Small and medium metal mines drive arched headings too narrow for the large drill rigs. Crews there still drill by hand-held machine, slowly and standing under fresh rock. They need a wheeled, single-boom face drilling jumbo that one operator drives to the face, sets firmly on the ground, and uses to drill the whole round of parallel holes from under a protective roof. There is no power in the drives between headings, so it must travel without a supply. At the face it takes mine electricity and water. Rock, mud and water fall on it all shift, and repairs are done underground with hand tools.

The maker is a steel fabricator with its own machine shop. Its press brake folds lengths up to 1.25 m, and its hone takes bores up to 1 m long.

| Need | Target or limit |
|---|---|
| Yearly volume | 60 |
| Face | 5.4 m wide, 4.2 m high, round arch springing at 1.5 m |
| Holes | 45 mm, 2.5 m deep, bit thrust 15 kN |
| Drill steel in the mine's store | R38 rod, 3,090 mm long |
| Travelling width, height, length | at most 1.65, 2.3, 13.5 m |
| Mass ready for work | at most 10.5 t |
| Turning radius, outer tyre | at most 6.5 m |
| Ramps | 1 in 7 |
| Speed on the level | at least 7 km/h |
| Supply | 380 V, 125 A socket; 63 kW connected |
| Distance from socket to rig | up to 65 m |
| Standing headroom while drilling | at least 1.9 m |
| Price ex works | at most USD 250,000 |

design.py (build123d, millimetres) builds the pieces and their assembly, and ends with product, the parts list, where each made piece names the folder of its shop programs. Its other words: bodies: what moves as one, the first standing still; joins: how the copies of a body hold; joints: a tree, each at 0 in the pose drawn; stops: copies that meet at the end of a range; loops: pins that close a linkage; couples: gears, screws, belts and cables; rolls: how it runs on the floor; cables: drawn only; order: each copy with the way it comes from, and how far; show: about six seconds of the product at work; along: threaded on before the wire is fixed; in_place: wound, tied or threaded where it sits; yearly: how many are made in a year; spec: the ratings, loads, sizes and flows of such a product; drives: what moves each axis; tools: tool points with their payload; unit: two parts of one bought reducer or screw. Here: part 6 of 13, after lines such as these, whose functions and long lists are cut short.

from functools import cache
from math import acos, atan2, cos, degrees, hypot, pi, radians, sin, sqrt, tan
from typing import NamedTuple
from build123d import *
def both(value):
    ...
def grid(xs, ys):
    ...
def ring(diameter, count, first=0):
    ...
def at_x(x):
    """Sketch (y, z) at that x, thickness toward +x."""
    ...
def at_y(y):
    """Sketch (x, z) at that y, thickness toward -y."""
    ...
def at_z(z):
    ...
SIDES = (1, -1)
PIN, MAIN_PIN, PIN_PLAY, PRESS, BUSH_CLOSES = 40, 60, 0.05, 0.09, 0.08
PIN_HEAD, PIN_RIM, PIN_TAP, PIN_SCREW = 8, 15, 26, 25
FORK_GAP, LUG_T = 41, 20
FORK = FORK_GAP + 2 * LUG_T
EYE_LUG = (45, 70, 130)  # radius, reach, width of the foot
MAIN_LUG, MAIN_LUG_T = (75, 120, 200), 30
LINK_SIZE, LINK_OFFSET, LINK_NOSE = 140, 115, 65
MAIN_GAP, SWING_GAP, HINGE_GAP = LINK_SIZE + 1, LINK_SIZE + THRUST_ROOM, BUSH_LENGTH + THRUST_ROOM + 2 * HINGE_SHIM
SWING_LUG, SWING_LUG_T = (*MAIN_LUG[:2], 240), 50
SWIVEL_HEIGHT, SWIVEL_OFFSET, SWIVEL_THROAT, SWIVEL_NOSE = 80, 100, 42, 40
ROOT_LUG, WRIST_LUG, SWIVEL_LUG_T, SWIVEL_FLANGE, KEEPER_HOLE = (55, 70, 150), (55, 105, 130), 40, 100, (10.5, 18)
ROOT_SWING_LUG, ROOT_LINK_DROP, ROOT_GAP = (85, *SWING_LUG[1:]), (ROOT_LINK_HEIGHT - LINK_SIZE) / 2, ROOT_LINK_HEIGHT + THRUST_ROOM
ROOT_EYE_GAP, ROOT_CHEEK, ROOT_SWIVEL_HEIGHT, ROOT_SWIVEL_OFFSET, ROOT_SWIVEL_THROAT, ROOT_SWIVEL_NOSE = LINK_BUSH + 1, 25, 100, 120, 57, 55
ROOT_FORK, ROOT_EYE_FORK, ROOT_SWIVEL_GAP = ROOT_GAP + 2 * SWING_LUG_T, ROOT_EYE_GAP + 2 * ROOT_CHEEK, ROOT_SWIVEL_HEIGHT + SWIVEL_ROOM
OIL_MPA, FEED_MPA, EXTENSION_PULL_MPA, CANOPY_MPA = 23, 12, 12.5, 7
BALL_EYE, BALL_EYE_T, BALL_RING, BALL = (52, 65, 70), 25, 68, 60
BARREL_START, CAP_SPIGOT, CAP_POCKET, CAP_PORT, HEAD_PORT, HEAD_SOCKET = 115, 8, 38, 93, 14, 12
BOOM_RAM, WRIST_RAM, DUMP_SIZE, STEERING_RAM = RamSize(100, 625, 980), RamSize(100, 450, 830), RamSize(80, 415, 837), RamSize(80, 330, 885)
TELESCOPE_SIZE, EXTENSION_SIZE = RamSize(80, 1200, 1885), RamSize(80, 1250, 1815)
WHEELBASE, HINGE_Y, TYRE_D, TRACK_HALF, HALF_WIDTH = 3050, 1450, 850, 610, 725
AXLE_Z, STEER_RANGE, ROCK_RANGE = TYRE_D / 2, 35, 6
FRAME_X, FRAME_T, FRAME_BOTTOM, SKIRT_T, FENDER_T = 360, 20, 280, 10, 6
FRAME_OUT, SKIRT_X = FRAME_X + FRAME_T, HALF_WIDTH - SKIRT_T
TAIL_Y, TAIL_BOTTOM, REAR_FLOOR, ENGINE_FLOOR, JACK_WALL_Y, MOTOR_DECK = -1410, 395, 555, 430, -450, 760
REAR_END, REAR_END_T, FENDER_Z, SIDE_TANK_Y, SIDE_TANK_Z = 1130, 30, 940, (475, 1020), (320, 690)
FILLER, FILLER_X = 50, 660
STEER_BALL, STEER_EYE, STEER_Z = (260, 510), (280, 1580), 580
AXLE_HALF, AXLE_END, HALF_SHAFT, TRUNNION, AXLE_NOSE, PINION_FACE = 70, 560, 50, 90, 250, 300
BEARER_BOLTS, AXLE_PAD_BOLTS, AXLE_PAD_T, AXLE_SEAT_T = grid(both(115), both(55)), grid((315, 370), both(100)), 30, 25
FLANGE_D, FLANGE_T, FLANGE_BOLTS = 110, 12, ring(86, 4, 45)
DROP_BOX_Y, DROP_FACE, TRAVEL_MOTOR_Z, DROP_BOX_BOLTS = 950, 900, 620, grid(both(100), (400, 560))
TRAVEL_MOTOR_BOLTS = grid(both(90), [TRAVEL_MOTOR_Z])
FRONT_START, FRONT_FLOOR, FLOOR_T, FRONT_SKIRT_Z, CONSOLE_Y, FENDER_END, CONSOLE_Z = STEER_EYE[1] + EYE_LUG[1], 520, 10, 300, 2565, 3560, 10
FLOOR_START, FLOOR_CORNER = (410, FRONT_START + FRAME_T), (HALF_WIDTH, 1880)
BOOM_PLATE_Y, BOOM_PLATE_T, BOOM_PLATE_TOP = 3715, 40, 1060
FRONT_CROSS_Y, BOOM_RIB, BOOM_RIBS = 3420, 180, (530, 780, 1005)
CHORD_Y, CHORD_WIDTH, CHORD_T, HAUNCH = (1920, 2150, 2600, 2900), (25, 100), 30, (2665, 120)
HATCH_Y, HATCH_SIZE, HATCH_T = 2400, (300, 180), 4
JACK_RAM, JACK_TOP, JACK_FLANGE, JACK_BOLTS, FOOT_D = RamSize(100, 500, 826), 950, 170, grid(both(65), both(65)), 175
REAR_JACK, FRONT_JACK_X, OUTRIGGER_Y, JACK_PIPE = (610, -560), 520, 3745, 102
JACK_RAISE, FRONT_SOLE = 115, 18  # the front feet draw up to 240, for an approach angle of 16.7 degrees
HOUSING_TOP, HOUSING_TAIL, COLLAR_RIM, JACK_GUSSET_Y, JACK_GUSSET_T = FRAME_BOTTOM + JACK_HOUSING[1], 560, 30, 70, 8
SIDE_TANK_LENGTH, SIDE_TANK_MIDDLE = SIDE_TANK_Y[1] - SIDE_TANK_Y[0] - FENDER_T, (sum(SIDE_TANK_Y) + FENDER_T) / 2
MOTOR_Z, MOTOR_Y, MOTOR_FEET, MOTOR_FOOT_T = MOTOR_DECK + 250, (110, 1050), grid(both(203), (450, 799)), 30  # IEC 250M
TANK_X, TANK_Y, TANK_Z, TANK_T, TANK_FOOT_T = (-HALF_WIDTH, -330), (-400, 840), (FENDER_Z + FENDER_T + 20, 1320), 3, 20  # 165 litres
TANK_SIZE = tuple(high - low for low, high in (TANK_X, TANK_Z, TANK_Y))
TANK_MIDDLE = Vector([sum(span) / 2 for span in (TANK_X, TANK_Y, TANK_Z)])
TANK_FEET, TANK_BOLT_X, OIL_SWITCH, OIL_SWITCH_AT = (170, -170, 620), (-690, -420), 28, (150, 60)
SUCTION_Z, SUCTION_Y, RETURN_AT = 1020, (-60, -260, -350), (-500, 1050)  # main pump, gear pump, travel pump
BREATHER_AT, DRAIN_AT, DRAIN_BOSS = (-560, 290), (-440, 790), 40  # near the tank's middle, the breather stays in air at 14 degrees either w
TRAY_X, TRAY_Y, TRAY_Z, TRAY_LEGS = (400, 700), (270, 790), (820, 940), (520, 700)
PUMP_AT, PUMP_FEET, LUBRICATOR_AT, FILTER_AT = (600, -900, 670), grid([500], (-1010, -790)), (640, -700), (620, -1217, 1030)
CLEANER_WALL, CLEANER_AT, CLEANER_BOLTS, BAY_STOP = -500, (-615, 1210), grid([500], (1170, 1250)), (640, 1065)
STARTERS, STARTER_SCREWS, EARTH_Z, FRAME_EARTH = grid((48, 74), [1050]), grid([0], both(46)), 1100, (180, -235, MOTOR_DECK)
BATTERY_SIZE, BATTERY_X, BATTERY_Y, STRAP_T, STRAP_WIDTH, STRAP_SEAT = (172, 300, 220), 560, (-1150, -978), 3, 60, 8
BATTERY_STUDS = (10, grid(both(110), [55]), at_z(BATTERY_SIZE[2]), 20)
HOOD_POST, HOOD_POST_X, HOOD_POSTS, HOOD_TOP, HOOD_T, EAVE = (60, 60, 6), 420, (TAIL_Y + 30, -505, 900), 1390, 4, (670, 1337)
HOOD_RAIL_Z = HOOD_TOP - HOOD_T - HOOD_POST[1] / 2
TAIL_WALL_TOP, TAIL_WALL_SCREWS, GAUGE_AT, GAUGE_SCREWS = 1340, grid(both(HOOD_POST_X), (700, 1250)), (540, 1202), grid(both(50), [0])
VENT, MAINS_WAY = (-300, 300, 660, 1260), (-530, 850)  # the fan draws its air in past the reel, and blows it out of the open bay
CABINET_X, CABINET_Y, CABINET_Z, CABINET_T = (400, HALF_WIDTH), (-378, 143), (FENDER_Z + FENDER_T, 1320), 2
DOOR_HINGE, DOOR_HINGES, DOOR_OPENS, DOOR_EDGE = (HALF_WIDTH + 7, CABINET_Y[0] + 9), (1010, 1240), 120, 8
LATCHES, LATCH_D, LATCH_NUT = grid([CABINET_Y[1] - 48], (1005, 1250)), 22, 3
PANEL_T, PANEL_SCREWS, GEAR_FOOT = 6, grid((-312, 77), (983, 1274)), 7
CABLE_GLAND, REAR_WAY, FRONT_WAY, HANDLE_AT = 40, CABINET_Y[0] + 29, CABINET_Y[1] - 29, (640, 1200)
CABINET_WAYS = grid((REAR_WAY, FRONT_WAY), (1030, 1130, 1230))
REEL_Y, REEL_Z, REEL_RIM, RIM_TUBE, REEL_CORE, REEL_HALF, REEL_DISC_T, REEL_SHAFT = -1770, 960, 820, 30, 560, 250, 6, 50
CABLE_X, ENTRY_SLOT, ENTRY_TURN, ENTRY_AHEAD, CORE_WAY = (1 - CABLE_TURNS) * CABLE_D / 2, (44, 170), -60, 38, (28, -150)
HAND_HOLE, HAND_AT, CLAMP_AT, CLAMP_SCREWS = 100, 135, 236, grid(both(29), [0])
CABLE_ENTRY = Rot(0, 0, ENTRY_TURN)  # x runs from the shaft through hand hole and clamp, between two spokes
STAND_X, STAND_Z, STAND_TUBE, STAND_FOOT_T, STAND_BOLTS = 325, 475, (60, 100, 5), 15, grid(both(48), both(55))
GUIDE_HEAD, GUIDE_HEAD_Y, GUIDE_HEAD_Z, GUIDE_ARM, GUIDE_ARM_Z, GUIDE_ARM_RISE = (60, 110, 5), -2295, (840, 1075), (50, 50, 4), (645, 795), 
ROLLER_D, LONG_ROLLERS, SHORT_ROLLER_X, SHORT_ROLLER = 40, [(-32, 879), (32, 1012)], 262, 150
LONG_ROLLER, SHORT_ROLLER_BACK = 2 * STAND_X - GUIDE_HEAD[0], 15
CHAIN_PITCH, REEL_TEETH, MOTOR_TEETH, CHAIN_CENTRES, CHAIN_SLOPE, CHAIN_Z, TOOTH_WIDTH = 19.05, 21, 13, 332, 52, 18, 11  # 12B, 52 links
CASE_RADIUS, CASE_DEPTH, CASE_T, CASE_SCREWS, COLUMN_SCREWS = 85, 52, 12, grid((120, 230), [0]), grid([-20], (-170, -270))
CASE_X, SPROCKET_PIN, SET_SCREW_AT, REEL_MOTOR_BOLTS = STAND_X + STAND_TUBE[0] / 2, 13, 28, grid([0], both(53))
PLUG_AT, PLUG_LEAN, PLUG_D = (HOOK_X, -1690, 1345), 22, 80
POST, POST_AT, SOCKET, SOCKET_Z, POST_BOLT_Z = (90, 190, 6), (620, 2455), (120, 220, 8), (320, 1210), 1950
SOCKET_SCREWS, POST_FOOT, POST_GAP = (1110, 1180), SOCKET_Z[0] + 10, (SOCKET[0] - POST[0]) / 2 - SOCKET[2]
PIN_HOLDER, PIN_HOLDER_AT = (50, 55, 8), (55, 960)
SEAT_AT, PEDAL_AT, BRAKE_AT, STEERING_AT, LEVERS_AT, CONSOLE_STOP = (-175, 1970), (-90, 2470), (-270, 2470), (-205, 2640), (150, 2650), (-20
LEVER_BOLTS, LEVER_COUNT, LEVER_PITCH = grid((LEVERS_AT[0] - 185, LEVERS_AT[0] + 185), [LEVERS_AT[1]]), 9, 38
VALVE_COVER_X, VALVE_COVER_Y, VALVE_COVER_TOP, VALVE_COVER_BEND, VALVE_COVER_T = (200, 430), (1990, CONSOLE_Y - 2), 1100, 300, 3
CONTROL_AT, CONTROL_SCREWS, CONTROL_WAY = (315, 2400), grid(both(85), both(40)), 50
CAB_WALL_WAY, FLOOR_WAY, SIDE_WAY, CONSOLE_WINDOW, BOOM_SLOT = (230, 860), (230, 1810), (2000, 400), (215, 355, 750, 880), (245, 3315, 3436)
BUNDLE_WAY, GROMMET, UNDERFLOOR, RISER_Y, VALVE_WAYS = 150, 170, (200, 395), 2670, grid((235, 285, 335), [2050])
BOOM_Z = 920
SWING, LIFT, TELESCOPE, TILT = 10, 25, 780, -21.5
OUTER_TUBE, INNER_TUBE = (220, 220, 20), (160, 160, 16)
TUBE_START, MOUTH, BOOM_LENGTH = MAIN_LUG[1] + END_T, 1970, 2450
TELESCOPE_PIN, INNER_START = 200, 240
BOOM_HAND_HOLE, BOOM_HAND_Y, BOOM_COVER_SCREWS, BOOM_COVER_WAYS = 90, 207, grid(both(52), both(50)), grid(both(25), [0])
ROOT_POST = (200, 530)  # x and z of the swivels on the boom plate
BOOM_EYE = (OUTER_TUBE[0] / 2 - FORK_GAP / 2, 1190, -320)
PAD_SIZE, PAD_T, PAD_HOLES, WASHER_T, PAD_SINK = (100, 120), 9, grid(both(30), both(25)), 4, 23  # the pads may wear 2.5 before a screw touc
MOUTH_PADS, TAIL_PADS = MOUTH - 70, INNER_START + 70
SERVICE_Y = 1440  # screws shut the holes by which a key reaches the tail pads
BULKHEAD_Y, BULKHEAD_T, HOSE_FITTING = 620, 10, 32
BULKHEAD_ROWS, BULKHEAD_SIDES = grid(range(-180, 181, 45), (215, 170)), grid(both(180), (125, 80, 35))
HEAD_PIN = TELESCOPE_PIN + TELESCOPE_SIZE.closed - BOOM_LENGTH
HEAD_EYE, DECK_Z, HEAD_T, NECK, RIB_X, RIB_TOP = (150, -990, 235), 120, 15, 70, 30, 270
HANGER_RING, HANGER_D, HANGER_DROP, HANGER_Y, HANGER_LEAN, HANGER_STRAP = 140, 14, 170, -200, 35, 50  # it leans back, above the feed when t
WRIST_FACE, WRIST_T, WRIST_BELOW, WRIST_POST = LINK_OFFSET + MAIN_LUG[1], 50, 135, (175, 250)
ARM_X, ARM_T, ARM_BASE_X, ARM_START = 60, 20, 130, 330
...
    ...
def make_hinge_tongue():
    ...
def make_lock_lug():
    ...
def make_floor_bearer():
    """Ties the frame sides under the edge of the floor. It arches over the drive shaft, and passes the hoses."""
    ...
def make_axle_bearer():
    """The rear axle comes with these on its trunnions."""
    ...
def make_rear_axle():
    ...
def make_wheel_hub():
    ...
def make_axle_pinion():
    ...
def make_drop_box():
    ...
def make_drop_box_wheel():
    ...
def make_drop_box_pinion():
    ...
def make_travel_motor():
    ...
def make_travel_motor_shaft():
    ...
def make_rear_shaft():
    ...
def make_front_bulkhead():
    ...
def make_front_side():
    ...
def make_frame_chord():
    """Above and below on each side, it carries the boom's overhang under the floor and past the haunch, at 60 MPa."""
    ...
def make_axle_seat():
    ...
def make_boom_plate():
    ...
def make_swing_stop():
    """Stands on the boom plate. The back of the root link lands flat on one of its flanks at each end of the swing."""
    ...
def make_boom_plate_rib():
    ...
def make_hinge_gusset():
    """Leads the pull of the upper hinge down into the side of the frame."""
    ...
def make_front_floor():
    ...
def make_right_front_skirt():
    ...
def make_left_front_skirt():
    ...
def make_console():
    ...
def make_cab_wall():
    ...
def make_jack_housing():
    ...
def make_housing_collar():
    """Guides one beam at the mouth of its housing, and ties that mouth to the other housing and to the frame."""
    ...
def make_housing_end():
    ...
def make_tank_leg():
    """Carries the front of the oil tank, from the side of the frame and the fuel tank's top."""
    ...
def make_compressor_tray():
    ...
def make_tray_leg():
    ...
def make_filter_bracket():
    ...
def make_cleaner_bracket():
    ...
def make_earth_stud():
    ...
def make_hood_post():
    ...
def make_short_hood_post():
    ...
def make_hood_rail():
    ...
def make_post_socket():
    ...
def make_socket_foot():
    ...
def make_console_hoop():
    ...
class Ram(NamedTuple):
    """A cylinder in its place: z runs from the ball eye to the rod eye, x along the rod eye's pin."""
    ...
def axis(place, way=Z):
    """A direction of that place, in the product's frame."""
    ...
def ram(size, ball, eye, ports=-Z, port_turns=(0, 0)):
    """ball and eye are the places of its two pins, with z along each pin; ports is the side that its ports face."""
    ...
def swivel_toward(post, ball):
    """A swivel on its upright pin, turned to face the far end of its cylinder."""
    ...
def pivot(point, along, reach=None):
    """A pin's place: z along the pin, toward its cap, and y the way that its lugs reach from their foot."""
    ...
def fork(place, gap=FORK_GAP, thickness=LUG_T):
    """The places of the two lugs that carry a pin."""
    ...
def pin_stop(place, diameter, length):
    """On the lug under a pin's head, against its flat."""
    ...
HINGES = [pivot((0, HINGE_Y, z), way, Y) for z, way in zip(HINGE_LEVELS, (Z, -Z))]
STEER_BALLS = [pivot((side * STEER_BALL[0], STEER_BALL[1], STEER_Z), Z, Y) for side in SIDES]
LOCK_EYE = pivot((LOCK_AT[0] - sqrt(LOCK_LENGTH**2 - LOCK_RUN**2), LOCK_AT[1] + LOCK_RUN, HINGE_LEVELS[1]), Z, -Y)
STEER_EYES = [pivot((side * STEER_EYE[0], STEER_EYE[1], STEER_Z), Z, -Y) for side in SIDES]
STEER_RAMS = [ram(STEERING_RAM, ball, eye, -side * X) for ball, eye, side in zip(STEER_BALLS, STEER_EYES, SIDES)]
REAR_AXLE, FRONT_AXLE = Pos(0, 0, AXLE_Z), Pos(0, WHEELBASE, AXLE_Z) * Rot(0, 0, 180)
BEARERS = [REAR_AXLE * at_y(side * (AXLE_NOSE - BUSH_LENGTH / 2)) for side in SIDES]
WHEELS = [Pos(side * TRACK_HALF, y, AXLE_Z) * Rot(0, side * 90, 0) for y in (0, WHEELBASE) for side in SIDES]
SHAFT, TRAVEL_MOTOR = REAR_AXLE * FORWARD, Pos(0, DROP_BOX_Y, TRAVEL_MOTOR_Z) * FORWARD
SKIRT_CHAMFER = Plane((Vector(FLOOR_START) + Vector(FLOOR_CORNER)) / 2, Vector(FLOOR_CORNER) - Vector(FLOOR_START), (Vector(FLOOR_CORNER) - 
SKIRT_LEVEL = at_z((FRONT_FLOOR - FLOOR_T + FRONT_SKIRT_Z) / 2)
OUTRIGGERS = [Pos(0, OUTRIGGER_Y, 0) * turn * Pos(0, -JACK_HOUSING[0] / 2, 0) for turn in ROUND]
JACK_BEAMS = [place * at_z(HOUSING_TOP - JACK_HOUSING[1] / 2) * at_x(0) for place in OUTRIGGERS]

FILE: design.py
def jack(x, y, pipe_side, higher=0):
    """A jack, drawn up, with its valve facing forward and its lower port to one side."""
    barrel = Pos(x, y, JACK_TOP + higher + BALL_EYE[1]) * OVER[1]
    return Ram(JACK_RAM, barrel, barrel * at_z(JACK_RAM.closed), (0, 90 * pipe_side))


JACKS = [*[jack(side * REAR_JACK[0], REAR_JACK[1], -side) for side in SIDES], *[jack(side * FRONT_JACK_X, place.position.Y, side, JACK_RAISE) for side, place in zip(SIDES, OUTRIGGERS)]]
FRONT_FEET = [cylinder.rod * Rot(0, 0, -90 * side) for cylinder, side in zip(JACKS[2:], SIDES)]  # their keepers slide in from outside

CORNERS = ("right rear", "left rear", "right front", "left front")
TANK = Pos(TANK_MIDDLE) * at_y(0)
SUCTIONS = pattern(at_x(TANK_X[1]), grid(SUCTION_Y, [SUCTION_Z]))
RETURNS = [facing((RETURN_AT[0], y, RETURN_AT[1]), -side * Y) for y, side in zip(TANK_Y, SIDES)]
DRAIN = facing((*DRAIN_AT, TANK_Z[0]), -Z)
OIL_SWITCHES = [TANK * Pos(*OIL_SWITCH_AT, side * TANK_SIZE[2] / 2) * turn for side, turn in zip(SIDES, OVER)]
TERMINALS = [place for y in BATTERY_Y[::-1] for place in pattern(Pos(-BATTERY_X, y, REAR_FLOOR) * BATTERY_STUDS[2], BATTERY_STUDS[1])]
MAIN_PUMP = at_y(MOTOR_Y[0]) * Pos(0, MOTOR_Z)
PANEL = at_x(CABINET_X[0] + CABINET_T + PANEL_T)
DOOR_PINS = [Pos(*DOOR_HINGE, z) for z in DOOR_HINGES]
LATCH_PLACES = pattern(at_x(HALF_WIDTH), LATCHES)
HANDLE = at_y(CABINET_Y[1]) * Pos(HANDLE_AT) * OVER[1]
GAUGE = at_y(TAIL_Y - HOOD_T) * Pos(GAUGE_AT)
WALL_GLAND = at_y(TAIL_Y - HOOD_T) * Pos(MAINS_WAY) * OVER[1]
WATER_TEE = Pos(475, -1465, 612)

REEL = Pos(0, REEL_Y, REEL_Z) * at_x(0)
CLAMP = REEL * CABLE_ENTRY * Pos(CLAMP_AT, 0, -REEL_HALF)
STANDS = [Pos(side * STAND_X, 0, 0) for side in SIDES]
CASE = REEL * at_z(CASE_X)
CHAIN = CASE * Rot(0, 0, -CHAIN_SLOPE)
REEL_MOTOR = CHAIN * Pos(CHAIN_CENTRES, 0, CASE_DEPTH + CASE_T)
SLIP_RINGS = REEL * Rot(0, 180, 0) * at_z(CASE_X)
COLUMN_TAPS = [*pattern(CASE * at_z(CASE_T), COLUMN_SCREWS), *pattern(REEL * at_z(-CASE_X - CASE_T), COLUMN_SCREWS, True)]
ROLLERS = [
    *pattern(at_x(-LONG_ROLLER / 2) * Pos(GUIDE_HEAD_Y, 0), LONG_ROLLERS),
    *pattern(at_z(GUIDE_HEAD_Z[1]), [(x, GUIDE_HEAD_Y - SHORT_ROLLER_BACK) for x in both(SHORT_ROLLER_X)], True),
]
PLUG = Pos(PLUG_AT) * Rot(90 - PLUG_LEAN, 0, 0)
POSTS = [Pos(side * POST_AT[0], POST_AT[1], 0) for side in SIDES]
POST_FACES = [post * Plane(way * size / 2, Z.cross(way), way).location for post in POSTS for way, size in zip((X, Y, -X, -Y), POST[:2] * 2)]
SETTING_SCREWS = [face * Pos(0, z, POST_GAP + SOCKET[2]) for face in POST_FACES for z in SOCKET_SCREWS]
PIN_HOLDERS = [post * Pos(-side * SOCKET[0] / 2, *PIN_HOLDER_AT) * Rot(0, 0, 90 * side) for post, side in zip(POSTS, SIDES)]
CANOPY_PINS = [Pos((holder * Pos(0, PIN_HOLDER[1] - PIN_HOLDER[0] / 2)).position) * Rot(0, 0, 90) * OVER[1] for holder in PIN_HOLDERS]
STEERING_UNIT = Pos(*STEERING_AT, CONSOLE_Z)
CONTROLS = Pos(*CONTROL_AT, VALVE_COVER_TOP)


def sloping(y, z, run, rise):
    """The place of a strut that starts there and rises toward the rear."""
    return Plane((0, y, z), X, (0, -run, rise)).location

# The boom, link by link
ROOT = Pos(0, BOOM_PLATE_Y + MAIN_LUG[1], BOOM_Z)
ROOT_LINK = ROOT * Rot(0, 0, -SWING)
SWING_BORE = ROOT * at_z(-ROOT_LINK_DROP)
SWING_PIN = SWING_BORE * Rot(180, 0, 0)
BOOM = ROOT_LINK * Pos(0, LINK_OFFSET, 0) * Rot(LIFT, 0, 0)
INNER = BOOM * Pos(0, TELESCOPE, 0)
HEAD = INNER * Pos(0, BOOM_LENGTH, 0)
WRIST = HEAD * Rot(TILT, 0, 0)
WRIST_LINK = WRIST * Pos(0, LINK_OFFSET, 0) * Rot(0, 0, 180)
FEED = WRIST * Pos(0, BEAM_START, BEAM_Z)
LIFT_PIN = BOOM * pivot((0, 0, 0), X, -Y)
TILT_PIN = HEAD * pivot((0, 0, 0), X, Y)
WRIST_PIN = WRIST * pivot((0, LINK_OFFSET, 0), -Z, -Y)
DUMP_PIVOT = WRIST * pivot((0, *DUMP_PIN), X)
HANGERS = [HEAD * Pos(0, HANGER_Y, -INNER_TUBE[1] / 2) * Rot(-HANGER_LEAN, 0, 0) * at_y(BULKHEAD_T), WRIST * Pos(-ARM_BASE_X - BULKHEAD_T - HANGER_STRAP / 2, *ARM_HANGER) * at_y(0)]
TUBE_WALLS = [Rot(0, turn, 0) for turn in (0, 90, 180, 270)]
MOUTH_SCREWS, SERVICE_SCREWS = ([place for wall in TUBE_WALLS for place in pattern(wall * Pos(0, y, OUTER_TUBE[0] / 2), PAD_HOLES)] for y in (MOUTH_PADS, SERVICE_Y))

# Both tripods, right cylinder first
ROOT_POSTS = [Pos(side * ROOT_POST[0], BOOM_PLATE_Y + ROOT_LUG[1], ROOT_POST[1]) for side in SIDES]
BOOM_BALLS = [BOOM * pivot((side * BOOM_EYE[0], *BOOM_EYE[1:]), -side * X, -Y) for side in SIDES]
ROOT_SWIVELS = [swivel_toward(post, ball) for post, ball in zip(ROOT_POSTS, BOOM_BALLS)]
ROOT_EYES = [swivel * pivot((0, ROOT_SWIVEL_OFFSET, 0), -side * X) for swivel, side in zip(ROOT_SWIVELS, SIDES)]
BOOM_RAMS = [ram(BOOM_RAM, ball, eye) for ball, eye in zip(BOOM_BALLS, ROOT_EYES)]
WRIST_POSTS = [WRIST * Pos(side * WRIST_POST[0], WRIST_FACE - WRIST_LUG[1], WRIST_POST[1]) for side in SIDES]
HEAD_BALLS = [HEAD * pivot((side * HEAD_EYE[0], *HEAD_EYE[1:]), -side * X, Z) for side in SIDES]
WRIST_SWIVELS = [swivel_toward(post, ball) for post, ball in zip(WRIST_POSTS, HEAD_BALLS)]
WRIST_EYES = [swivel * pivot((0, SWIVEL_OFFSET, 0), side * X) for swivel, side in zip(WRIST_SWIVELS, SIDES)]
WRIST_RAMS = [ram(WRIST_RAM, ball, eye, Z) for ball, eye in zip(HEAD_BALLS, WRIST_EYES)]

# The cylinders of telescope, dump and feed extension
TELESCOPE_BALL, TELESCOPE_EYE = BOOM * pivot((0, TELESCOPE_PIN, 0), X), HEAD * pivot((0, HEAD_PIN, 0), X)
TELESCOPE_RAM = ram(TELESCOPE_SIZE, TELESCOPE_BALL, TELESCOPE_EYE, Z, both(45))  # its ports face the upper corners of the tube
BOOM_COVER = BOOM * Pos(0, BOOM_HAND_Y, OUTER_TUBE[1] / 2)
NOSE_BALL, HOLDER_EYE = WRIST * pivot((0, *DUMP_BALL), X), WRIST * pivot((0, *DUMP_EYE), X)
DUMP_RAM = ram(DUMP_SIZE, NOSE_BALL, HOLDER_EYE)
BEAM_BALL, HOLDER_ANCHOR = WRIST * pivot((0, EXTENSION_BALL, EXTENSION_EYE[1]), X, -Z), WRIST * pivot((0, *EXTENSION_EYE), X)
EXTENSION_RAM = ram(EXTENSION_SIZE, BEAM_BALL, HOLDER_ANCHOR, port_turns=(90, 0))  # its valve stands aside, clear of the wrist as the feed rolls over

# The feed: slides lie along z with their web toward +y
HOLDER_SLIDES = [WRIST * Pos(0, y, BEAM_Z) * FORWARD for y in HOLDER_DECKS]
DRUM_SLIDE, CARRIAGE, GUIDE_SLIDE = (FEED * Pos(0, y, 0) * UPRIGHT for y in (DRUM_SLIDE_Y, CARRIAGE_Y, GUIDE_SLIDE_Y))
REAR_SHEAVE = FEED * pivot((0, -LUG_T - SHEAVE_REACH, END_SHEAVE_Z), X, -Y)
FRONT_SHEAVE = FEED * pivot((0, BEAM_LENGTH + LUG_T + SHEAVE_REACH, END_SHEAVE_Z), X)
BLOCK_SHEAVES = [FEED * pivot((0, BLOCK_Y + y, 0), X) for y in (0, BLOCK_PITCH)]
SHOES = [FEED * Plane((side * FORK / 2, BLOCK_Y + BLOCK_PITCH / 2, 0), Y, side * X).location for side in SIDES]
STOPS = [FEED * Pos(STOP_X, y, BEAM_TOP) * Rot(0, 0, 90) for y in CARRIAGE_STOPS]
STEEL = FEED * Pos(0, 0, ROD_Z) * FORWARD
DRUM, IDLER = FEED * Pos(0, DRUM_Y, DECK), FEED * Pos(IDLER_X, GUIDE_SLIDE_Y, IDLER_Z)
DRUM_MIDDLE = DRUM * at_z(DRUM_LIFT + DRUM_HEIGHT / 2)
UNION_PLACES = [(size, FEED * at_y(y) * Pos(side * x, z)) for side, y in zip(SIDES, (CLAMP_Y, BEAM_BULKHEAD_Y)) for size, x, z in UNIONS]
LARGE_UNIONS, SMALL_UNIONS = ([place for size, place in UNION_PLACES if size == kind] for kind in (LARGE_UNION, SMALL_UNION))
TIE_ENDS = [FEED * at_x(-(TIE_X + SLIDE_X) / 2) * Pos(y, TIE_Z) * turn * at_z((SLIDE_X - TIE_X) / 2) for y, turn in zip((DRUM_SLIDE_Y, GUIDE_SLIDE_Y), OVER)]
# Under the head of each tensioner's bolt: idler rope, forward rope, return rope, and the rope that tows the drum
TENSIONERS = [
    FEED * at_y(BEAM_BULKHEAD_Y - LUG_T / 2) * Pos(IDLER_STUD),
    FEED * at_y(BEAM_LENGTH + LUG_T) * Pos(0, ROPE_Z) * OVER[1],
    FEED * at_y(-LUG_T) * Pos(0, ROPE_Z),
    FEED * at_y(BEAM_BULKHEAD_Y + LUG_T / 2) * Pos(-TOW_X, TOW_Z) * OVER[1],
]


def vee_pads(slide_place, stations=(0,)):
    return [slide_place * Pos(0, RAIL_Z, z) * Rot(0, 0, turn) for z in stations for turn in (0, 180)]


def vee_screws(slide_place, stations=(0,)):
    return [place for vee in vee_pads(slide_place, stations) for place in pattern(vee * at_x(SLIDE_X), grid([0], VEE_SCREWS))]


def run(name, first, last):
    """The names of copies that follow each other."""
    return [f"{name}-{number}" for number in range(first, last + 1)]


def joined(how, copy, others):
    return [[copy, other, how] for other in others]


def put(copies, *moves):
    """A step of the assembly: moves are (way, distance), from the place outward."""
    if len(moves) > 1:
        return {"put": copies, "path": [list(way * distance) for way, distance in moves]}
    return {"put": copies, "from": list(moves[0][0]), "travel": moves[0][1]}


def group(name, *steps):
    return {"group": name, "steps": list(steps)}

def hinge(name, on, moves, place, way=Z, **more):
    return {"name": name, "type": "hinge", "on": on, "moves": moves, "at": list(place.position), "axis": list(axis(place, way)), **more}


def slide(name, on, moves, place, way, travel, **more):
    return {**hinge(name, on, moves, place, way, range=list(travel), **more), "type": "slide"}


def from_pose(limits, drawn):
    return [limit - drawn for limit in limits]


def ball(barrel, body, place):
    return {"between": [barrel, body], "type": "ball", "at": list(place.position), "axis": list(axis(place))}


def ends(joint, travel, moving, closed, opened):
    """The copies that a moving copy meets at the two ends of its travel."""
    return [{"joint": joint, "at": at, "between": [moving, fixed]} for at, fixed in zip(travel, (closed, opened))]


def thrust(bore, rod=0, pressure=OIL_MPA):
    """Newtons at the relief pressure; with the rod's diameter, the pull."""
    return pressure * pi / 4 * (bore**2 - rod**2)


def torque(rams, place, way=Z, pushing=False):
    """N m that these cylinders give about an axis of that place."""
    arms = [(ram.rod.position - place.position).cross(axis(ram.rod)).dot(axis(place, way)) for ram in rams]
    return sum(abs(arm) / 1000 * thrust(ram.size.bore, 0 if pushing else ram.size.rod) for arm, ram in zip(arms, rams))

def drive(joint, fixed, moving, peak, speed, brake=True):
    """Rated at 85% of the relief pressure; holding valves are the brake."""
    return {"joint": joint, "by": [fixed, moving], "rated": round(0.85 * peak), "peak": round(peak), "speed": speed, "brake": brake}

# ---------------------------------------------------------------- Hoses, ropes and cables

RUBBER, EARTH, HANGS = "#1b1c1e rubber", "#7fb52a plastic", 600


class Corner(NamedTuple):
    body: str
    at: Vector
    bend: float


def via(body, *points, place=Location(), bend=0):
    """Corners of a run that go with one body; bend is the radius that they may take, five diameters if left out."""
    return [Corner(body, (place * Pos(point)).position, bend) for point in points]


def rear(*points, **words):
    return via("rear frame", *points, **words)


def front(*points, **words):
    return via("front frame", *points, **words)


def legs_of(corners):
    return [b.at - a.at for a, b in zip(corners, corners[1:])]


def strand(corners, number):
    """The corners of one hose of a bundle that runs through these."""
    ways = [leg.normalized() for leg in legs_of(corners)]
    shift, moved = axis(Plane((0, 0, 0), ways[0].cross(X).cross(ways[0]), ways[0]).location, Vector(BUNDLE[number])), []
    for corner, before, after in zip(corners, ways[:1] + ways, ways + ways[-1:]):
        shift -= before * (shift.dot(before + after) / before.dot(before + after))
        moved.append(corner._replace(at=corner.at + shift))
    return moved


def cable(d, *runs, finish=RUBBER):
    """Straight from corner to corner, each rounded as far as its bend and its legs allow."""
    corners = [corner for corners in runs for corner in corners]
    legs = legs_of(corners)
    ways = [leg.normalized() for leg in legs]
    halves = [0, *(tan(radians(a.get_angle(b)) / 2) for a, b in zip(ways, ways[1:])), 0]
    room = [leg.length / (a + b + 1e-9) for leg, a, b in zip(legs, halves, halves[1:])]
    stations = [(corners[0].body, corners[0].at, ways[0])]
    for (body, at, bend), before, after, half, *limits in zip(corners[1:], ways, ways[1:], halves[1:], room, room[1:]):
        radius = min(bend or 5 * d, *limits)
        middle = [(body, at + (after - before).normalized() * radius * (hypot(1, half) - 1), (before + after).normalized())] if half > 0.35 else []
        stations += [(body, at - before * radius * half, before), *middle, (body, at + after * radius * half, after)]
    stations.append((corners[-1].body, corners[-1].at, ways[-1]))
    apart = [station for station, onward in zip(stations, stations[1:]) if (onward[1] - station[1]).length > 1] + stations[-1:]
    return {"d": d, "finish": finish, "through": [[body, list(at), list(way)] for body, at, way in apart]}


def to_valve(body, cylinder, side, number, reach=150):
    """Into the side of a cylinder's holding valve."""
    return via(body, *[(side * x, 25 + 45 * number, 22) for x in (reach, 22)], place=cylinder.cap_port)


def to_port(body, port, reach=70):
    return via(body, (0, 0, reach), (0, 0, 0), place=port)


def head_pipe(body, cylinder):
    """From the holding valve along the barrel to the port of the rod's side."""
    pipe = via(body, (0, 100, 22), place=cylinder.cap_port) + via(body, (0, -170, 17), (0, -80, 45), (0, 0, 45), (0, 0, 0), place=cylinder.head_port)
    return cable(PIPE, pipe, finish="zinc steel")


def jack_pipe(body, cylinder):
    """From the holding valve round the barrel, and down past the flange."""
    valve = via(body, (0, 100, 22), (0, 150, 22), place=cylinder.cap_port)
    aside = via(body, (0, JACK_PIPE, 295), place=cylinder.cap * Rot(0, 0, cylinder.port_turns[1] / 2))
    down = via(body, (0, JACK_PIPE, -330), (0, JACK_PIPE, HEAD_PORT), place=cylinder.head)
    return cable(PIPE, valve, aside, down, via(body, (0, 0, 0), place=cylinder.head_port), finish="zinc steel")


def telescope_pipe(port, *along):
    """From the holding valve on the boom's cover, along an upper corner of the inner tube, to a port of the cylinder."""
    side, (x, _) = (1 if (BOOM.inverse() * port).position.X > 0 else -1), BOOM_COVER_WAYS[0]
    down = via("boom", (side * x, 0, HATCH_T), (side * x, 0, -62), place=BOOM_COVER)
    return cable(PIPE, down, *along, via("boom", (0, 0, 24), (0, 0, 0), place=port), finish="zinc steel")


def reel_core(turn):
    """One core of the trailing cable, from its clamp through the hollow shaft to the slip rings."""
    (u, v), _ = ring(CORE + 4, 2, turn)
    sheath = via("reel", (u / 2, -70, CABLE_X + REEL_HALF + v), (u, -190, CABLE_X + REEL_HALF + v), place=CLAMP)
    shaft = via("reel", (u, -130, CORE_WAY[1] + v), (u, v, CORE_WAY[1] + v), (u, v, -CASE_X - 85), place=REEL, bend=3 * CORE)
    return cable(CORE, sheath, shaft)


def wrapped(body, y, z, radius, way):
    """Half a turn round a sheave of the feed, from its top; way is the side that the rope lies on."""
    return via(body, *[(0, y + way * radius, z + up) for up in both(radius)], place=FEED, bend=radius)


def feed_rope(way, end, sheave_y, block_y):
    """From its tensioner round the sheave block and an end sheave to the carriage."""
    start, anchor = (0, end - way * (ROPE_START - LUG_T), ROPE_Z), (0, CARRIAGE_Y + way * (ANCHOR_Y - ANCHOR_SIZE[1] / 2), END_SHEAVE_Z + END_SHEAVE / 2)
    sheaves = wrapped("sheave block", block_y, 0, BLOCK_SHEAVE / 2, -way) + wrapped("beam", sheave_y, END_SHEAVE_Z, END_SHEAVE / 2, way)[::-1]
    return cable(ROPE, via("beam", start, place=FEED), sheaves, via("carriage", anchor, place=FEED), finish="steel")


def ferrule(x, y, z, way):
    """Swaged on a rope's end, behind its anchor on the carriage."""
    diameter, length = FERRULE
    return cable(diameter, via("carriage", (x, y, z), (x, y + way * length, z), place=FEED), finish="steel")


# The bundle across the steering hinge, and the one that hangs under the boom
TRUNK = rear((312, 330, 840), (312, 1110, 840), bend=HANGS) + rear((70, 1330, 900), bend=HANGS) + front((CAB_WALL_WAY[0], 1540, CAB_WALL_WAY[1]), (CAB_WALL_WAY[0], 1660, CAB_WALL_WAY[1]), bend=HANGS)
RINGS = [hanger * Pos(0, -HANGER_DROP - HANGER_RING / 2 - HANGER_D, BULKHEAD_T / 2) * FORWARD for hanger in HANGERS]
LOOPS = [
    *via("boom", (-330, 1000, 110), (-330, 1080, -380), (-60, 1450, -610), (0, 2200, -600), place=BOOM, bend=HANGS),
    *via("inner boom", (0, -80, 0), (0, 80, 0), (0, 260, -330), place=RINGS[0], bend=HANGS),
    *via("roll arm", (60, -380, -420), (0, -80, 0), (0, 80, 0), (0, 420, -480), place=RINGS[1], bend=HANGS),
    *via("holder", (-150, 1750, -700), (-290, 2400, -360), (-290, 2350, 150), place=WRIST, bend=2 * HANGS),
]


def across_hinge(number, start, end, d=HOSE):
    return cable(d, start, strand(TRUNK, number), end)


def down_the_duct(number, level=UNDERFLOOR[1]):
    """From the cab wall down through the floor."""
    (u, v), (x, y) = BUNDLE[number], FLOOR_WAY
    return front((x + u, y - v, CAB_WALL_WAY[1] - v), (x + u, y - v, level - v))


def under_the_floor(number, top):
    """Forward past the driver, and up inside the console."""
    (u, v), (x, z) = BUNDLE[number], UNDERFLOOR
    return front((x + u, 2150, z - v), (x + u, RISER_Y + v, z - v), (x + u, RISER_Y + v, top))


def to_console(number, top):
    return down_the_duct(number) + under_the_floor(number, top)


def out_sideways(number):
    """Under the floor, out through the side of the frame."""
    return from_tramming_block(*BUNDLE[number])[::-1]


def to_tramming_block(number):
    return down_the_duct(number, SIDE_WAY[1] + 2 * BUNDLE[number][1]) + out_sideways(number)


def to_drilling_valves(number, way):
    """Up through the floor, inside the valve cover."""
    x, y = VALVE_WAYS[way]
    return down_the_duct(number, 430) + front((x, y, 430), (x, y, 660), (x, 2140, 660))


def from_tramming_block(u, v):
    y, z = SIDE_WAY
    return front((u, -45 + v / 2, -100), (u, -45 + v / 2, -190), place=SKIRT_LEVEL * SKIRT_CHAMFER) + front((430, y + u, z + v), (300, y + u, z + v))


def lever_port(number):
    """From the underside of the lever valves forward under the console."""
    section, side = divmod(number, 2)
    x, y, z = LEVERS_AT[0] + LEVER_PITCH * (section - LEVER_COUNT // 2), LEVERS_AT[1] + 17 * SIDES[side], 990 - 25 * side
    return front((x, y, CONSOLE_Z), (x, y, z), (x, 3110, z))


def drill_port(number):
    """From the top of the drilling valve block through the window of the console."""
    row, side = divmod(number, 2)
    x, y, z = 265 + 100 * side, 2330 - 80 * row, 815 + 25 * row
    return front((x, y, FRONT_FLOOR + 215), (x, y, z), (x - 40 * side, 2500, z), (x - 40 * side, 2700, z), (150 - 25 * number, 3110, 790))


def feed_pilot(side):
    """From the last lever through the window of the console to the feed's spool in the drilling valve block."""
    x, y, z = LEVERS_AT[0] + LEVER_PITCH * (LEVER_COUNT // 2), LEVERS_AT[1] + 17 * side, 775 - 8 * side
    return cable(WIRE, front((x, y, CONSOLE_Z), (x, y, 920), (x - 12, y, 880), (x - 12, y, z), (x - 12, 2500, z), (x - 12, 2500 + 8 * side, z - 90), (x - 12, 2440, z - 90)))


def to_bulkhead(x, z, slot):
    """Up through the slot of the console, and through a hole of the boom's bulkhead."""
    rise = z - BULKHEAD_ROWS[0][1]
    return front((*slot, 900), (*slot, 1235 + rise / 4), bend=100) + via("boom", (x, 40, 230 + rise / 2), (x, 440, z), place=BOOM, bend=HANGS)


def boom_hose(number, start, corners, end, d=HOSE):
    """One of the bundle: it follows so many corners of the loops, and then goes its own way."""
    x, z = BULKHEAD_ROWS[number]
    arch = via("boom", (x, BULKHEAD_Y + 90, z), (0.8 * x - 70, 870, z + 10), place=BOOM, bend=HANGS)
    top = strand(LOOPS, number)
    return cable(d, start, to_bulkhead(x, z, (x, 3165 + z)), arch, top[:corners], end)


def root_hose(number, start, end):
    x, z = BULKHEAD_SIDES[number]
    slot = (x * (1 + (number % 3 + 1) / 8) * 0.92, 3400)
    return cable(HOSE, start, to_bulkhead(x, z, slot), via("boom", (x, BULKHEAD_Y + 75 + z / 2, z), place=BOOM), end)


UNION_HALF = LUG_T / 2 + UNION_COLLAR + UNION_END


def to_feed_union(row):
    """From the top of the bundle to a union of the beam's bulkhead."""
    _, x, z = UNIONS[row]
    return via("beam", (-290, 2290, z), (-x, 2080, z), (-x, BEAM_BULKHEAD_Y + UNION_HALF, z), place=FEED, bend=200)


def round_the_drum(row, d):
    """From the beam's bulkhead round the drum to the carriage."""
    (_, x, z), level, r = UNIONS[row], HOSE_ROWS[row], (DRUM_CORE + d) / 2 + 1
    fixed = via("beam", (-x, BEAM_BULKHEAD_Y - UNION_HALF, z), (-x, BEAM_BULKHEAD_Y - 170, z), (-HOSE_X, BEAM_BULKHEAD_Y - 430, level), place=FEED, bend=300)
    drum = via("drum slide", (-r, DRUM_Y + 60, level), (-r, DRUM_Y - r, level), (r, DRUM_Y - r, level), (r, DRUM_Y + 130, level), place=FEED, bend=r)
    return cable(d, fixed, drum, via("carriage", (x, CLAMP_Y - 200, z), (x, CLAMP_Y - UNION_HALF, z), place=FEED, bend=300))


def to_drill(row, d):
    """The short hose from the carriage's union into the side of the drill."""
    (_, x, z), (y, port) = UNIONS[row], DRILL_PORTS[row]
    return cable(d, via("carriage", (x, CLAMP_Y + UNION_HALF, z), (x, y, z), (120, y, port), place=FEED))


def hose_end(body, side, y, way, row):
    """The crimped ferrule and nut on one end of a union."""
    (flats, *_), x, z = UNIONS[row]
    return cable(flats, via(body, *[(side * x, y + way * (UNION_HALF + out), z) for out in (0, HOSE_END)], place=FEED), finish="zinc steel")


def from_cabinet(way, *inside, off=0):
    """From a terminal out through one of the holes in the cabinet's back."""
    y, z = CABINET_WAYS[way]
    return rear(*inside, (CABINET_X[0] + 55, y, z + off)) if inside else rear((CABINET_X[0] + 20, y, z + off))


if __name__ == "__main__":
    assembly = Compound(children=[
        # Rear frame
        *[side_x(side, FRAME_X, FRAME_T) * make_rear_side() for side in SIDES],  # Rear side
        *[at_y(y) * make_cross_wall() for y in (-AXLE_NOSE, AXLE_NOSE + FRAME_T, STEER_BALL[1] - EYE_LUG[1])],  # Cross wall
        *[place * make_frame_lug() for ball in STEER_BALLS for place in fork(ball)],  # Frame lug
        at_y(REAR_END + REAR_END_T) * make_rear_bulkhead(),  # Rear bulkhead-1
        *[place * make_hinge_fork() for hinge in HINGES for place in fork(hinge, HINGE_GAP)],  # Hinge fork
        at_z(MOTOR_DECK - FRAME_T) * make_motor_deck(),  # Motor deck-1
        at_z(ENGINE_FLOOR - FLOOR_T) * make_engine_floor(),  # Engine floor-1
        at_y(TAIL_Y) * make_tail_plate(),  # Tail plate-1
        *[at_z(REAR_FLOOR - FRAME_T / 2) * turn * make_side_floor() for turn in OVER],  # Side floor
        *[at_y(JACK_WALL_Y - FRAME_T / 2) * turn * make_jack_wall() for turn in OVER],  # Jack wall
        at_x(FRAME_OUT) * make_right_rear_fender(),  # Right rear fender-1
        at_x(-HALF_WIDTH) * make_left_rear_fender(),  # Left rear fender-1
        *[side_x(side, HALF_WIDTH, FENDER_T) * make_fender_lip() for side in SIDES],  # Fender lip
        *[Pos(0, SIDE_TANK_MIDDLE, SIDE_TANK_Z[0]) * turn * make_side_tank_floor() for turn in ROUND],  # Side tank floor
        *[Pos(0, SIDE_TANK_MIDDLE, 0) * turn * at_y(0) * make_side_tank_shell() for turn in ROUND],  # Side tank shell
        *[at_y(SIDE_TANK_Y[1] + FENDER_T / 2) * turn * make_side_tank_end() for turn in OVER],  # Side tank end
        *[at_y(y) * make_tray_leg() for y in TRAY_LEGS],  # Tray leg
        at_y(TRAY_Y[1]) * make_compressor_tray(),  # Compressor tray-1
        *[Pos(side * HOOD_POST_X, y, 0) * make_hood_post() for side in SIDES for y in HOOD_POSTS[:2]],  # Hood post
        *[Pos(side * HOOD_POST_X, HOOD_POSTS[2], 0) * make_short_hood_post() for side in SIDES],  # Short hood post
        *[Pos(side * HOOD_POST_X, 0, HOOD_RAIL_Z) * FORWARD * make_hood_rail() for side in SIDES],  # Hood rail
        at_z(FILTER_AT[2]) * make_filter_bracket(),  # Filter bracket-1
        at_y(CLEANER_WALL + FENDER_T) * make_cleaner_bracket(),  # Cleaner bracket-1
        at_x(0) * make_tank_leg(),  # Tank leg-1
        *[Pos(side * FILLER_X, SIDE_TANK_MIDDLE, SIDE_TANK_Z[1]) * make_filler_cap() for side in SIDES],  # Filler cap
        Pos(FRAME_EARTH) * make_earth_stud(),  # Earth stud-1
        # Rear axle, drop box and steering cylinders
        REAR_AXLE * make_rear_axle(),  # Rear axle-1
        SHAFT * make_axle_pinion(),  # Axle pinion-1
        WHEELS[0] * make_wheel_hub(),  # Wheel hub-1
        WHEELS[1] * make_wheel_hub(),  # Wheel hub-2
        *[place * make_axle_bearer() for place in BEARERS],  # Axle bearer
        *[place * make_bolt_m16x50() for side in SIDES for place in pattern(REAR_AXLE * at_y(side * (AXLE_NOSE + FRAME_T)), BEARER_BOLTS, side > 0)],  # Bolt M16x50
        make_drop_box(),  # Drop box-1
        SHAFT * make_drop_box_wheel(),  # Drop box wheel-1
        TRAVEL_MOTOR * make_drop_box_pinion(),  # Drop box pinion-1
        TRAVEL_MOTOR * make_travel_motor(),  # Travel motor-1
        TRAVEL_MOTOR * make_travel_motor_shaft(),  # Travel motor shaft-1
        *[place * make_screw_m16x40() for place in pattern(at_y(DROP_BOX_Y - 20), TRAVEL_MOTOR_BOLTS)],  # Screw M16x40
        *[place * make_bolt_m16x50() for place in pattern(at_y(REAR_END + REAR_END_T), DROP_BOX_BOLTS, True)],  # Bolt M16x50
        SHAFT * at_z(PINION_FACE) * make_rear_shaft(),  # Rear shaft-1
        *[SHAFT * place * make_bolt_m10x25() for place in [*pattern(at_z(PINION_FACE + FLANGE_T), FLANGE_BOLTS), *pattern(at_z(DROP_FACE - FLANGE_T), FLANGE_BOLTS, True)]],  # Bolt M10x25
        # Right steering cylinder
        STEER_RAMS[0].barrel * make_steering_barrel(),  # Steering barrel-1
        STEER_RAMS[0].cap * make_barrel_cap_80(),  # Barrel cap 80-1
        STEER_RAMS[0].ball_eye * make_ball_eye(),  # Ball eye-1
        STEER_RAMS[0].head * make_head_ring_80(),  # Head ring 80-1
        STEER_RAMS[0].ball_eye * make_eye_bearing_ring(),  # Eye bearing ring-1
        STEER_BALLS[0] * make_eye_bearing_ball(),  # Eye bearing ball-1
        STEER_RAMS[0].rod * make_steering_rod(),  # Steering rod-1
        STEER_RAMS[0].rod_eye * make_rod_eye(),  # Rod eye-1
        STEER_RAMS[0].rod_eye * make_eye_bush(),  # Eye bush-1
        STEER_RAMS[0].head * make_gland_80(),  # Gland 80-1
        STEER_RAMS[0].head * make_gland_ring_80(),  # Gland ring 80-1
        STEER_RAMS[0].head * make_rod_seal_80(),  # Rod seal 80-1
        STEER_RAMS[0].head * make_wiper_80(),  # Wiper 80-1
        STEER_RAMS[0].piston * make_piston_o_ring(),  # Piston O-ring-1
        STEER_RAMS[0].piston * make_piston_80(),  # Piston 80-1
        STEER_RAMS[0].piston * make_piston_seal_80(),  # Piston seal 80-1
        STEER_RAMS[0].piston * Rot(180, 0, 0) * make_screw_m20x60(),  # Screw M20x60-1
        STEER_BALLS[0] * make_eye_pin(),  # Eye pin-1
        pin_stop(STEER_BALLS[0], PIN, FORK) * make_pin_stop(),  # Pin stop-1
        STEER_BALLS[0] * at_z(-FORK / 2 - PIN_HEAD) * OVER[1] * make_grease_nipple(),  # Grease nipple-1
        STEER_BALLS[0] * at_z(FORK / 2) * make_pin_cap(),  # Pin cap-1
        STEER_BALLS[0] * at_z(FORK / 2 + PIN_HEAD) * make_pin_screw(),  # Pin screw-1
        # Left steering cylinder
        STEER_RAMS[1].barrel * make_steering_barrel(),  # Steering barrel-2
        STEER_RAMS[1].cap * make_barrel_cap_80(),  # Barrel cap 80-2
        STEER_RAMS[1].ball_eye * make_ball_eye(),  # Ball eye-2
        STEER_RAMS[1].head * make_head_ring_80(),  # Head ring 80-2
        STEER_RAMS[1].ball_eye * make_eye_bearing_ring(),  # Eye bearing ring-2
        STEER_BALLS[1] * make_eye_bearing_ball(),  # Eye bearing ball-2
        STEER_RAMS[1].rod * make_steering_rod(),  # Steering rod-2
        STEER_RAMS[1].rod_eye * make_rod_eye(),  # Rod eye-2
        STEER_RAMS[1].rod_eye * make_eye_bush(),  # Eye bush-2
        STEER_RAMS[1].head * make_gland_80(),  # Gland 80-2
        STEER_RAMS[1].head * make_gland_ring_80(),  # Gland ring 80-2
        STEER_RAMS[1].head * make_rod_seal_80(),  # Rod seal 80-2
        STEER_RAMS[1].head * make_wiper_80(),  # Wiper 80-2
        STEER_RAMS[1].piston * make_piston_o_ring(),  # Piston O-ring-2
        STEER_RAMS[1].piston * make_piston_80(),  # Piston 80-2
        STEER_RAMS[1].piston * make_piston_seal_80(),  # Piston seal 80-2
        STEER_RAMS[1].piston * Rot(180, 0, 0) * make_screw_m20x60(),  # Screw M20x60-2
        STEER_BALLS[1] * make_eye_pin(),  # Eye pin-2
        pin_stop(STEER_BALLS[1], PIN, FORK) * make_pin_stop(),  # Pin stop-2
        STEER_BALLS[1] * at_z(-FORK / 2 - PIN_HEAD) * OVER[1] * make_grease_nipple(),  # Grease nipple-2
        STEER_BALLS[1] * at_z(FORK / 2) * make_pin_cap(),  # Pin cap-2
        STEER_BALLS[1] * at_z(FORK / 2 + PIN_HEAD) * make_pin_screw(),  # Pin screw-2
        # Front frame with its axle
        *[side_x(side, FRAME_X, FRAME_T) * make_front_side() for side in SIDES],  # Front side
        *[at_z(z) * turn * make_frame_chord() for z in (FRAME_BOTTOM + CHORD_T / 2, FRONT_FLOOR - FLOOR_T - CHORD_T / 2) for turn in OVER],  # Frame chord
        at_y(FLOOR_START[1]) * make_front_bulkhead(),  # Front bulkhead-1
        *[hinge * Rot(0, 0, 180) * make_hinge_tongue() for hinge in HINGES],  # Hinge tongue
        *[place * make_lock_lug() for place in fork(LOCK_EYE, HINGE_GAP)],  # Lock lug
        *[place * make_frame_lug() for eye in STEER_EYES for place in fork(eye)],  # Frame lug
        at_y(CONSOLE_Y + FENDER_T) * make_floor_bearer(),  # Floor bearer-1
        at_y(FRONT_CROSS_Y) * make_cross_wall(),  # Cross wall-4
        *[Pos(0, WHEELBASE, AXLE_Z + AXLE_HALF) * turn * make_axle_seat() for turn in ROUND],  # Axle seat
        at_y(BOOM_PLATE_Y) * make_boom_plate(),  # Boom plate-1
        *[at_z(z - FRAME_T / 2) * make_boom_plate_rib() for z in BOOM_RIBS],  # Boom plate rib
        *[place * make_root_swing_lug() for place in fork(SWING_BORE, ROOT_GAP, SWING_LUG_T)],  # Root swing lug
        SWING_BORE * Pos(0, -MAIN_LUG[1], 0) * make_swing_stop(),  # Swing stop-1
        *[place * make_root_lug() for post in ROOT_POSTS for place in fork(post, ROOT_SWIVEL_GAP, SWIVEL_LUG_T)],  # Root lug
        *[place * make_jack_housing() for place in JACK_BEAMS],  # Jack housing
        *[beam * at_z(-HOUSING_TAIL - FRAME_T) * make_housing_end() for beam in JACK_BEAMS],  # Housing end
        *[place * at_x(FRAME_OUT) * make_housing_collar() for place in OUTRIGGERS],  # Housing collar
        at_z(FRONT_FLOOR - FLOOR_T) * make_front_floor(),  # Front floor-1
        *[place * make_post_socket() for place in POSTS],  # Post socket
        *[post * at_z(SOCKET_Z[0] - FLOOR_T / 2) * turn * make_socket_foot() for post, turn in zip(POSTS, OVER)],  # Socket foot
        SKIRT_LEVEL * make_right_front_skirt(),  # Right front skirt-1
        SKIRT_LEVEL * OVER[1] * make_left_front_skirt(),  # Left front skirt-1
        make_cab_wall(),  # Cab wall-1
        *[side_x(side, FRAME_X, FRAME_T) * make_hinge_gusset() for side in SIDES],  # Hinge gusset
        at_x(0) * make_console(),  # Console-1
        make_console_hoop(),  # Console hoop-1
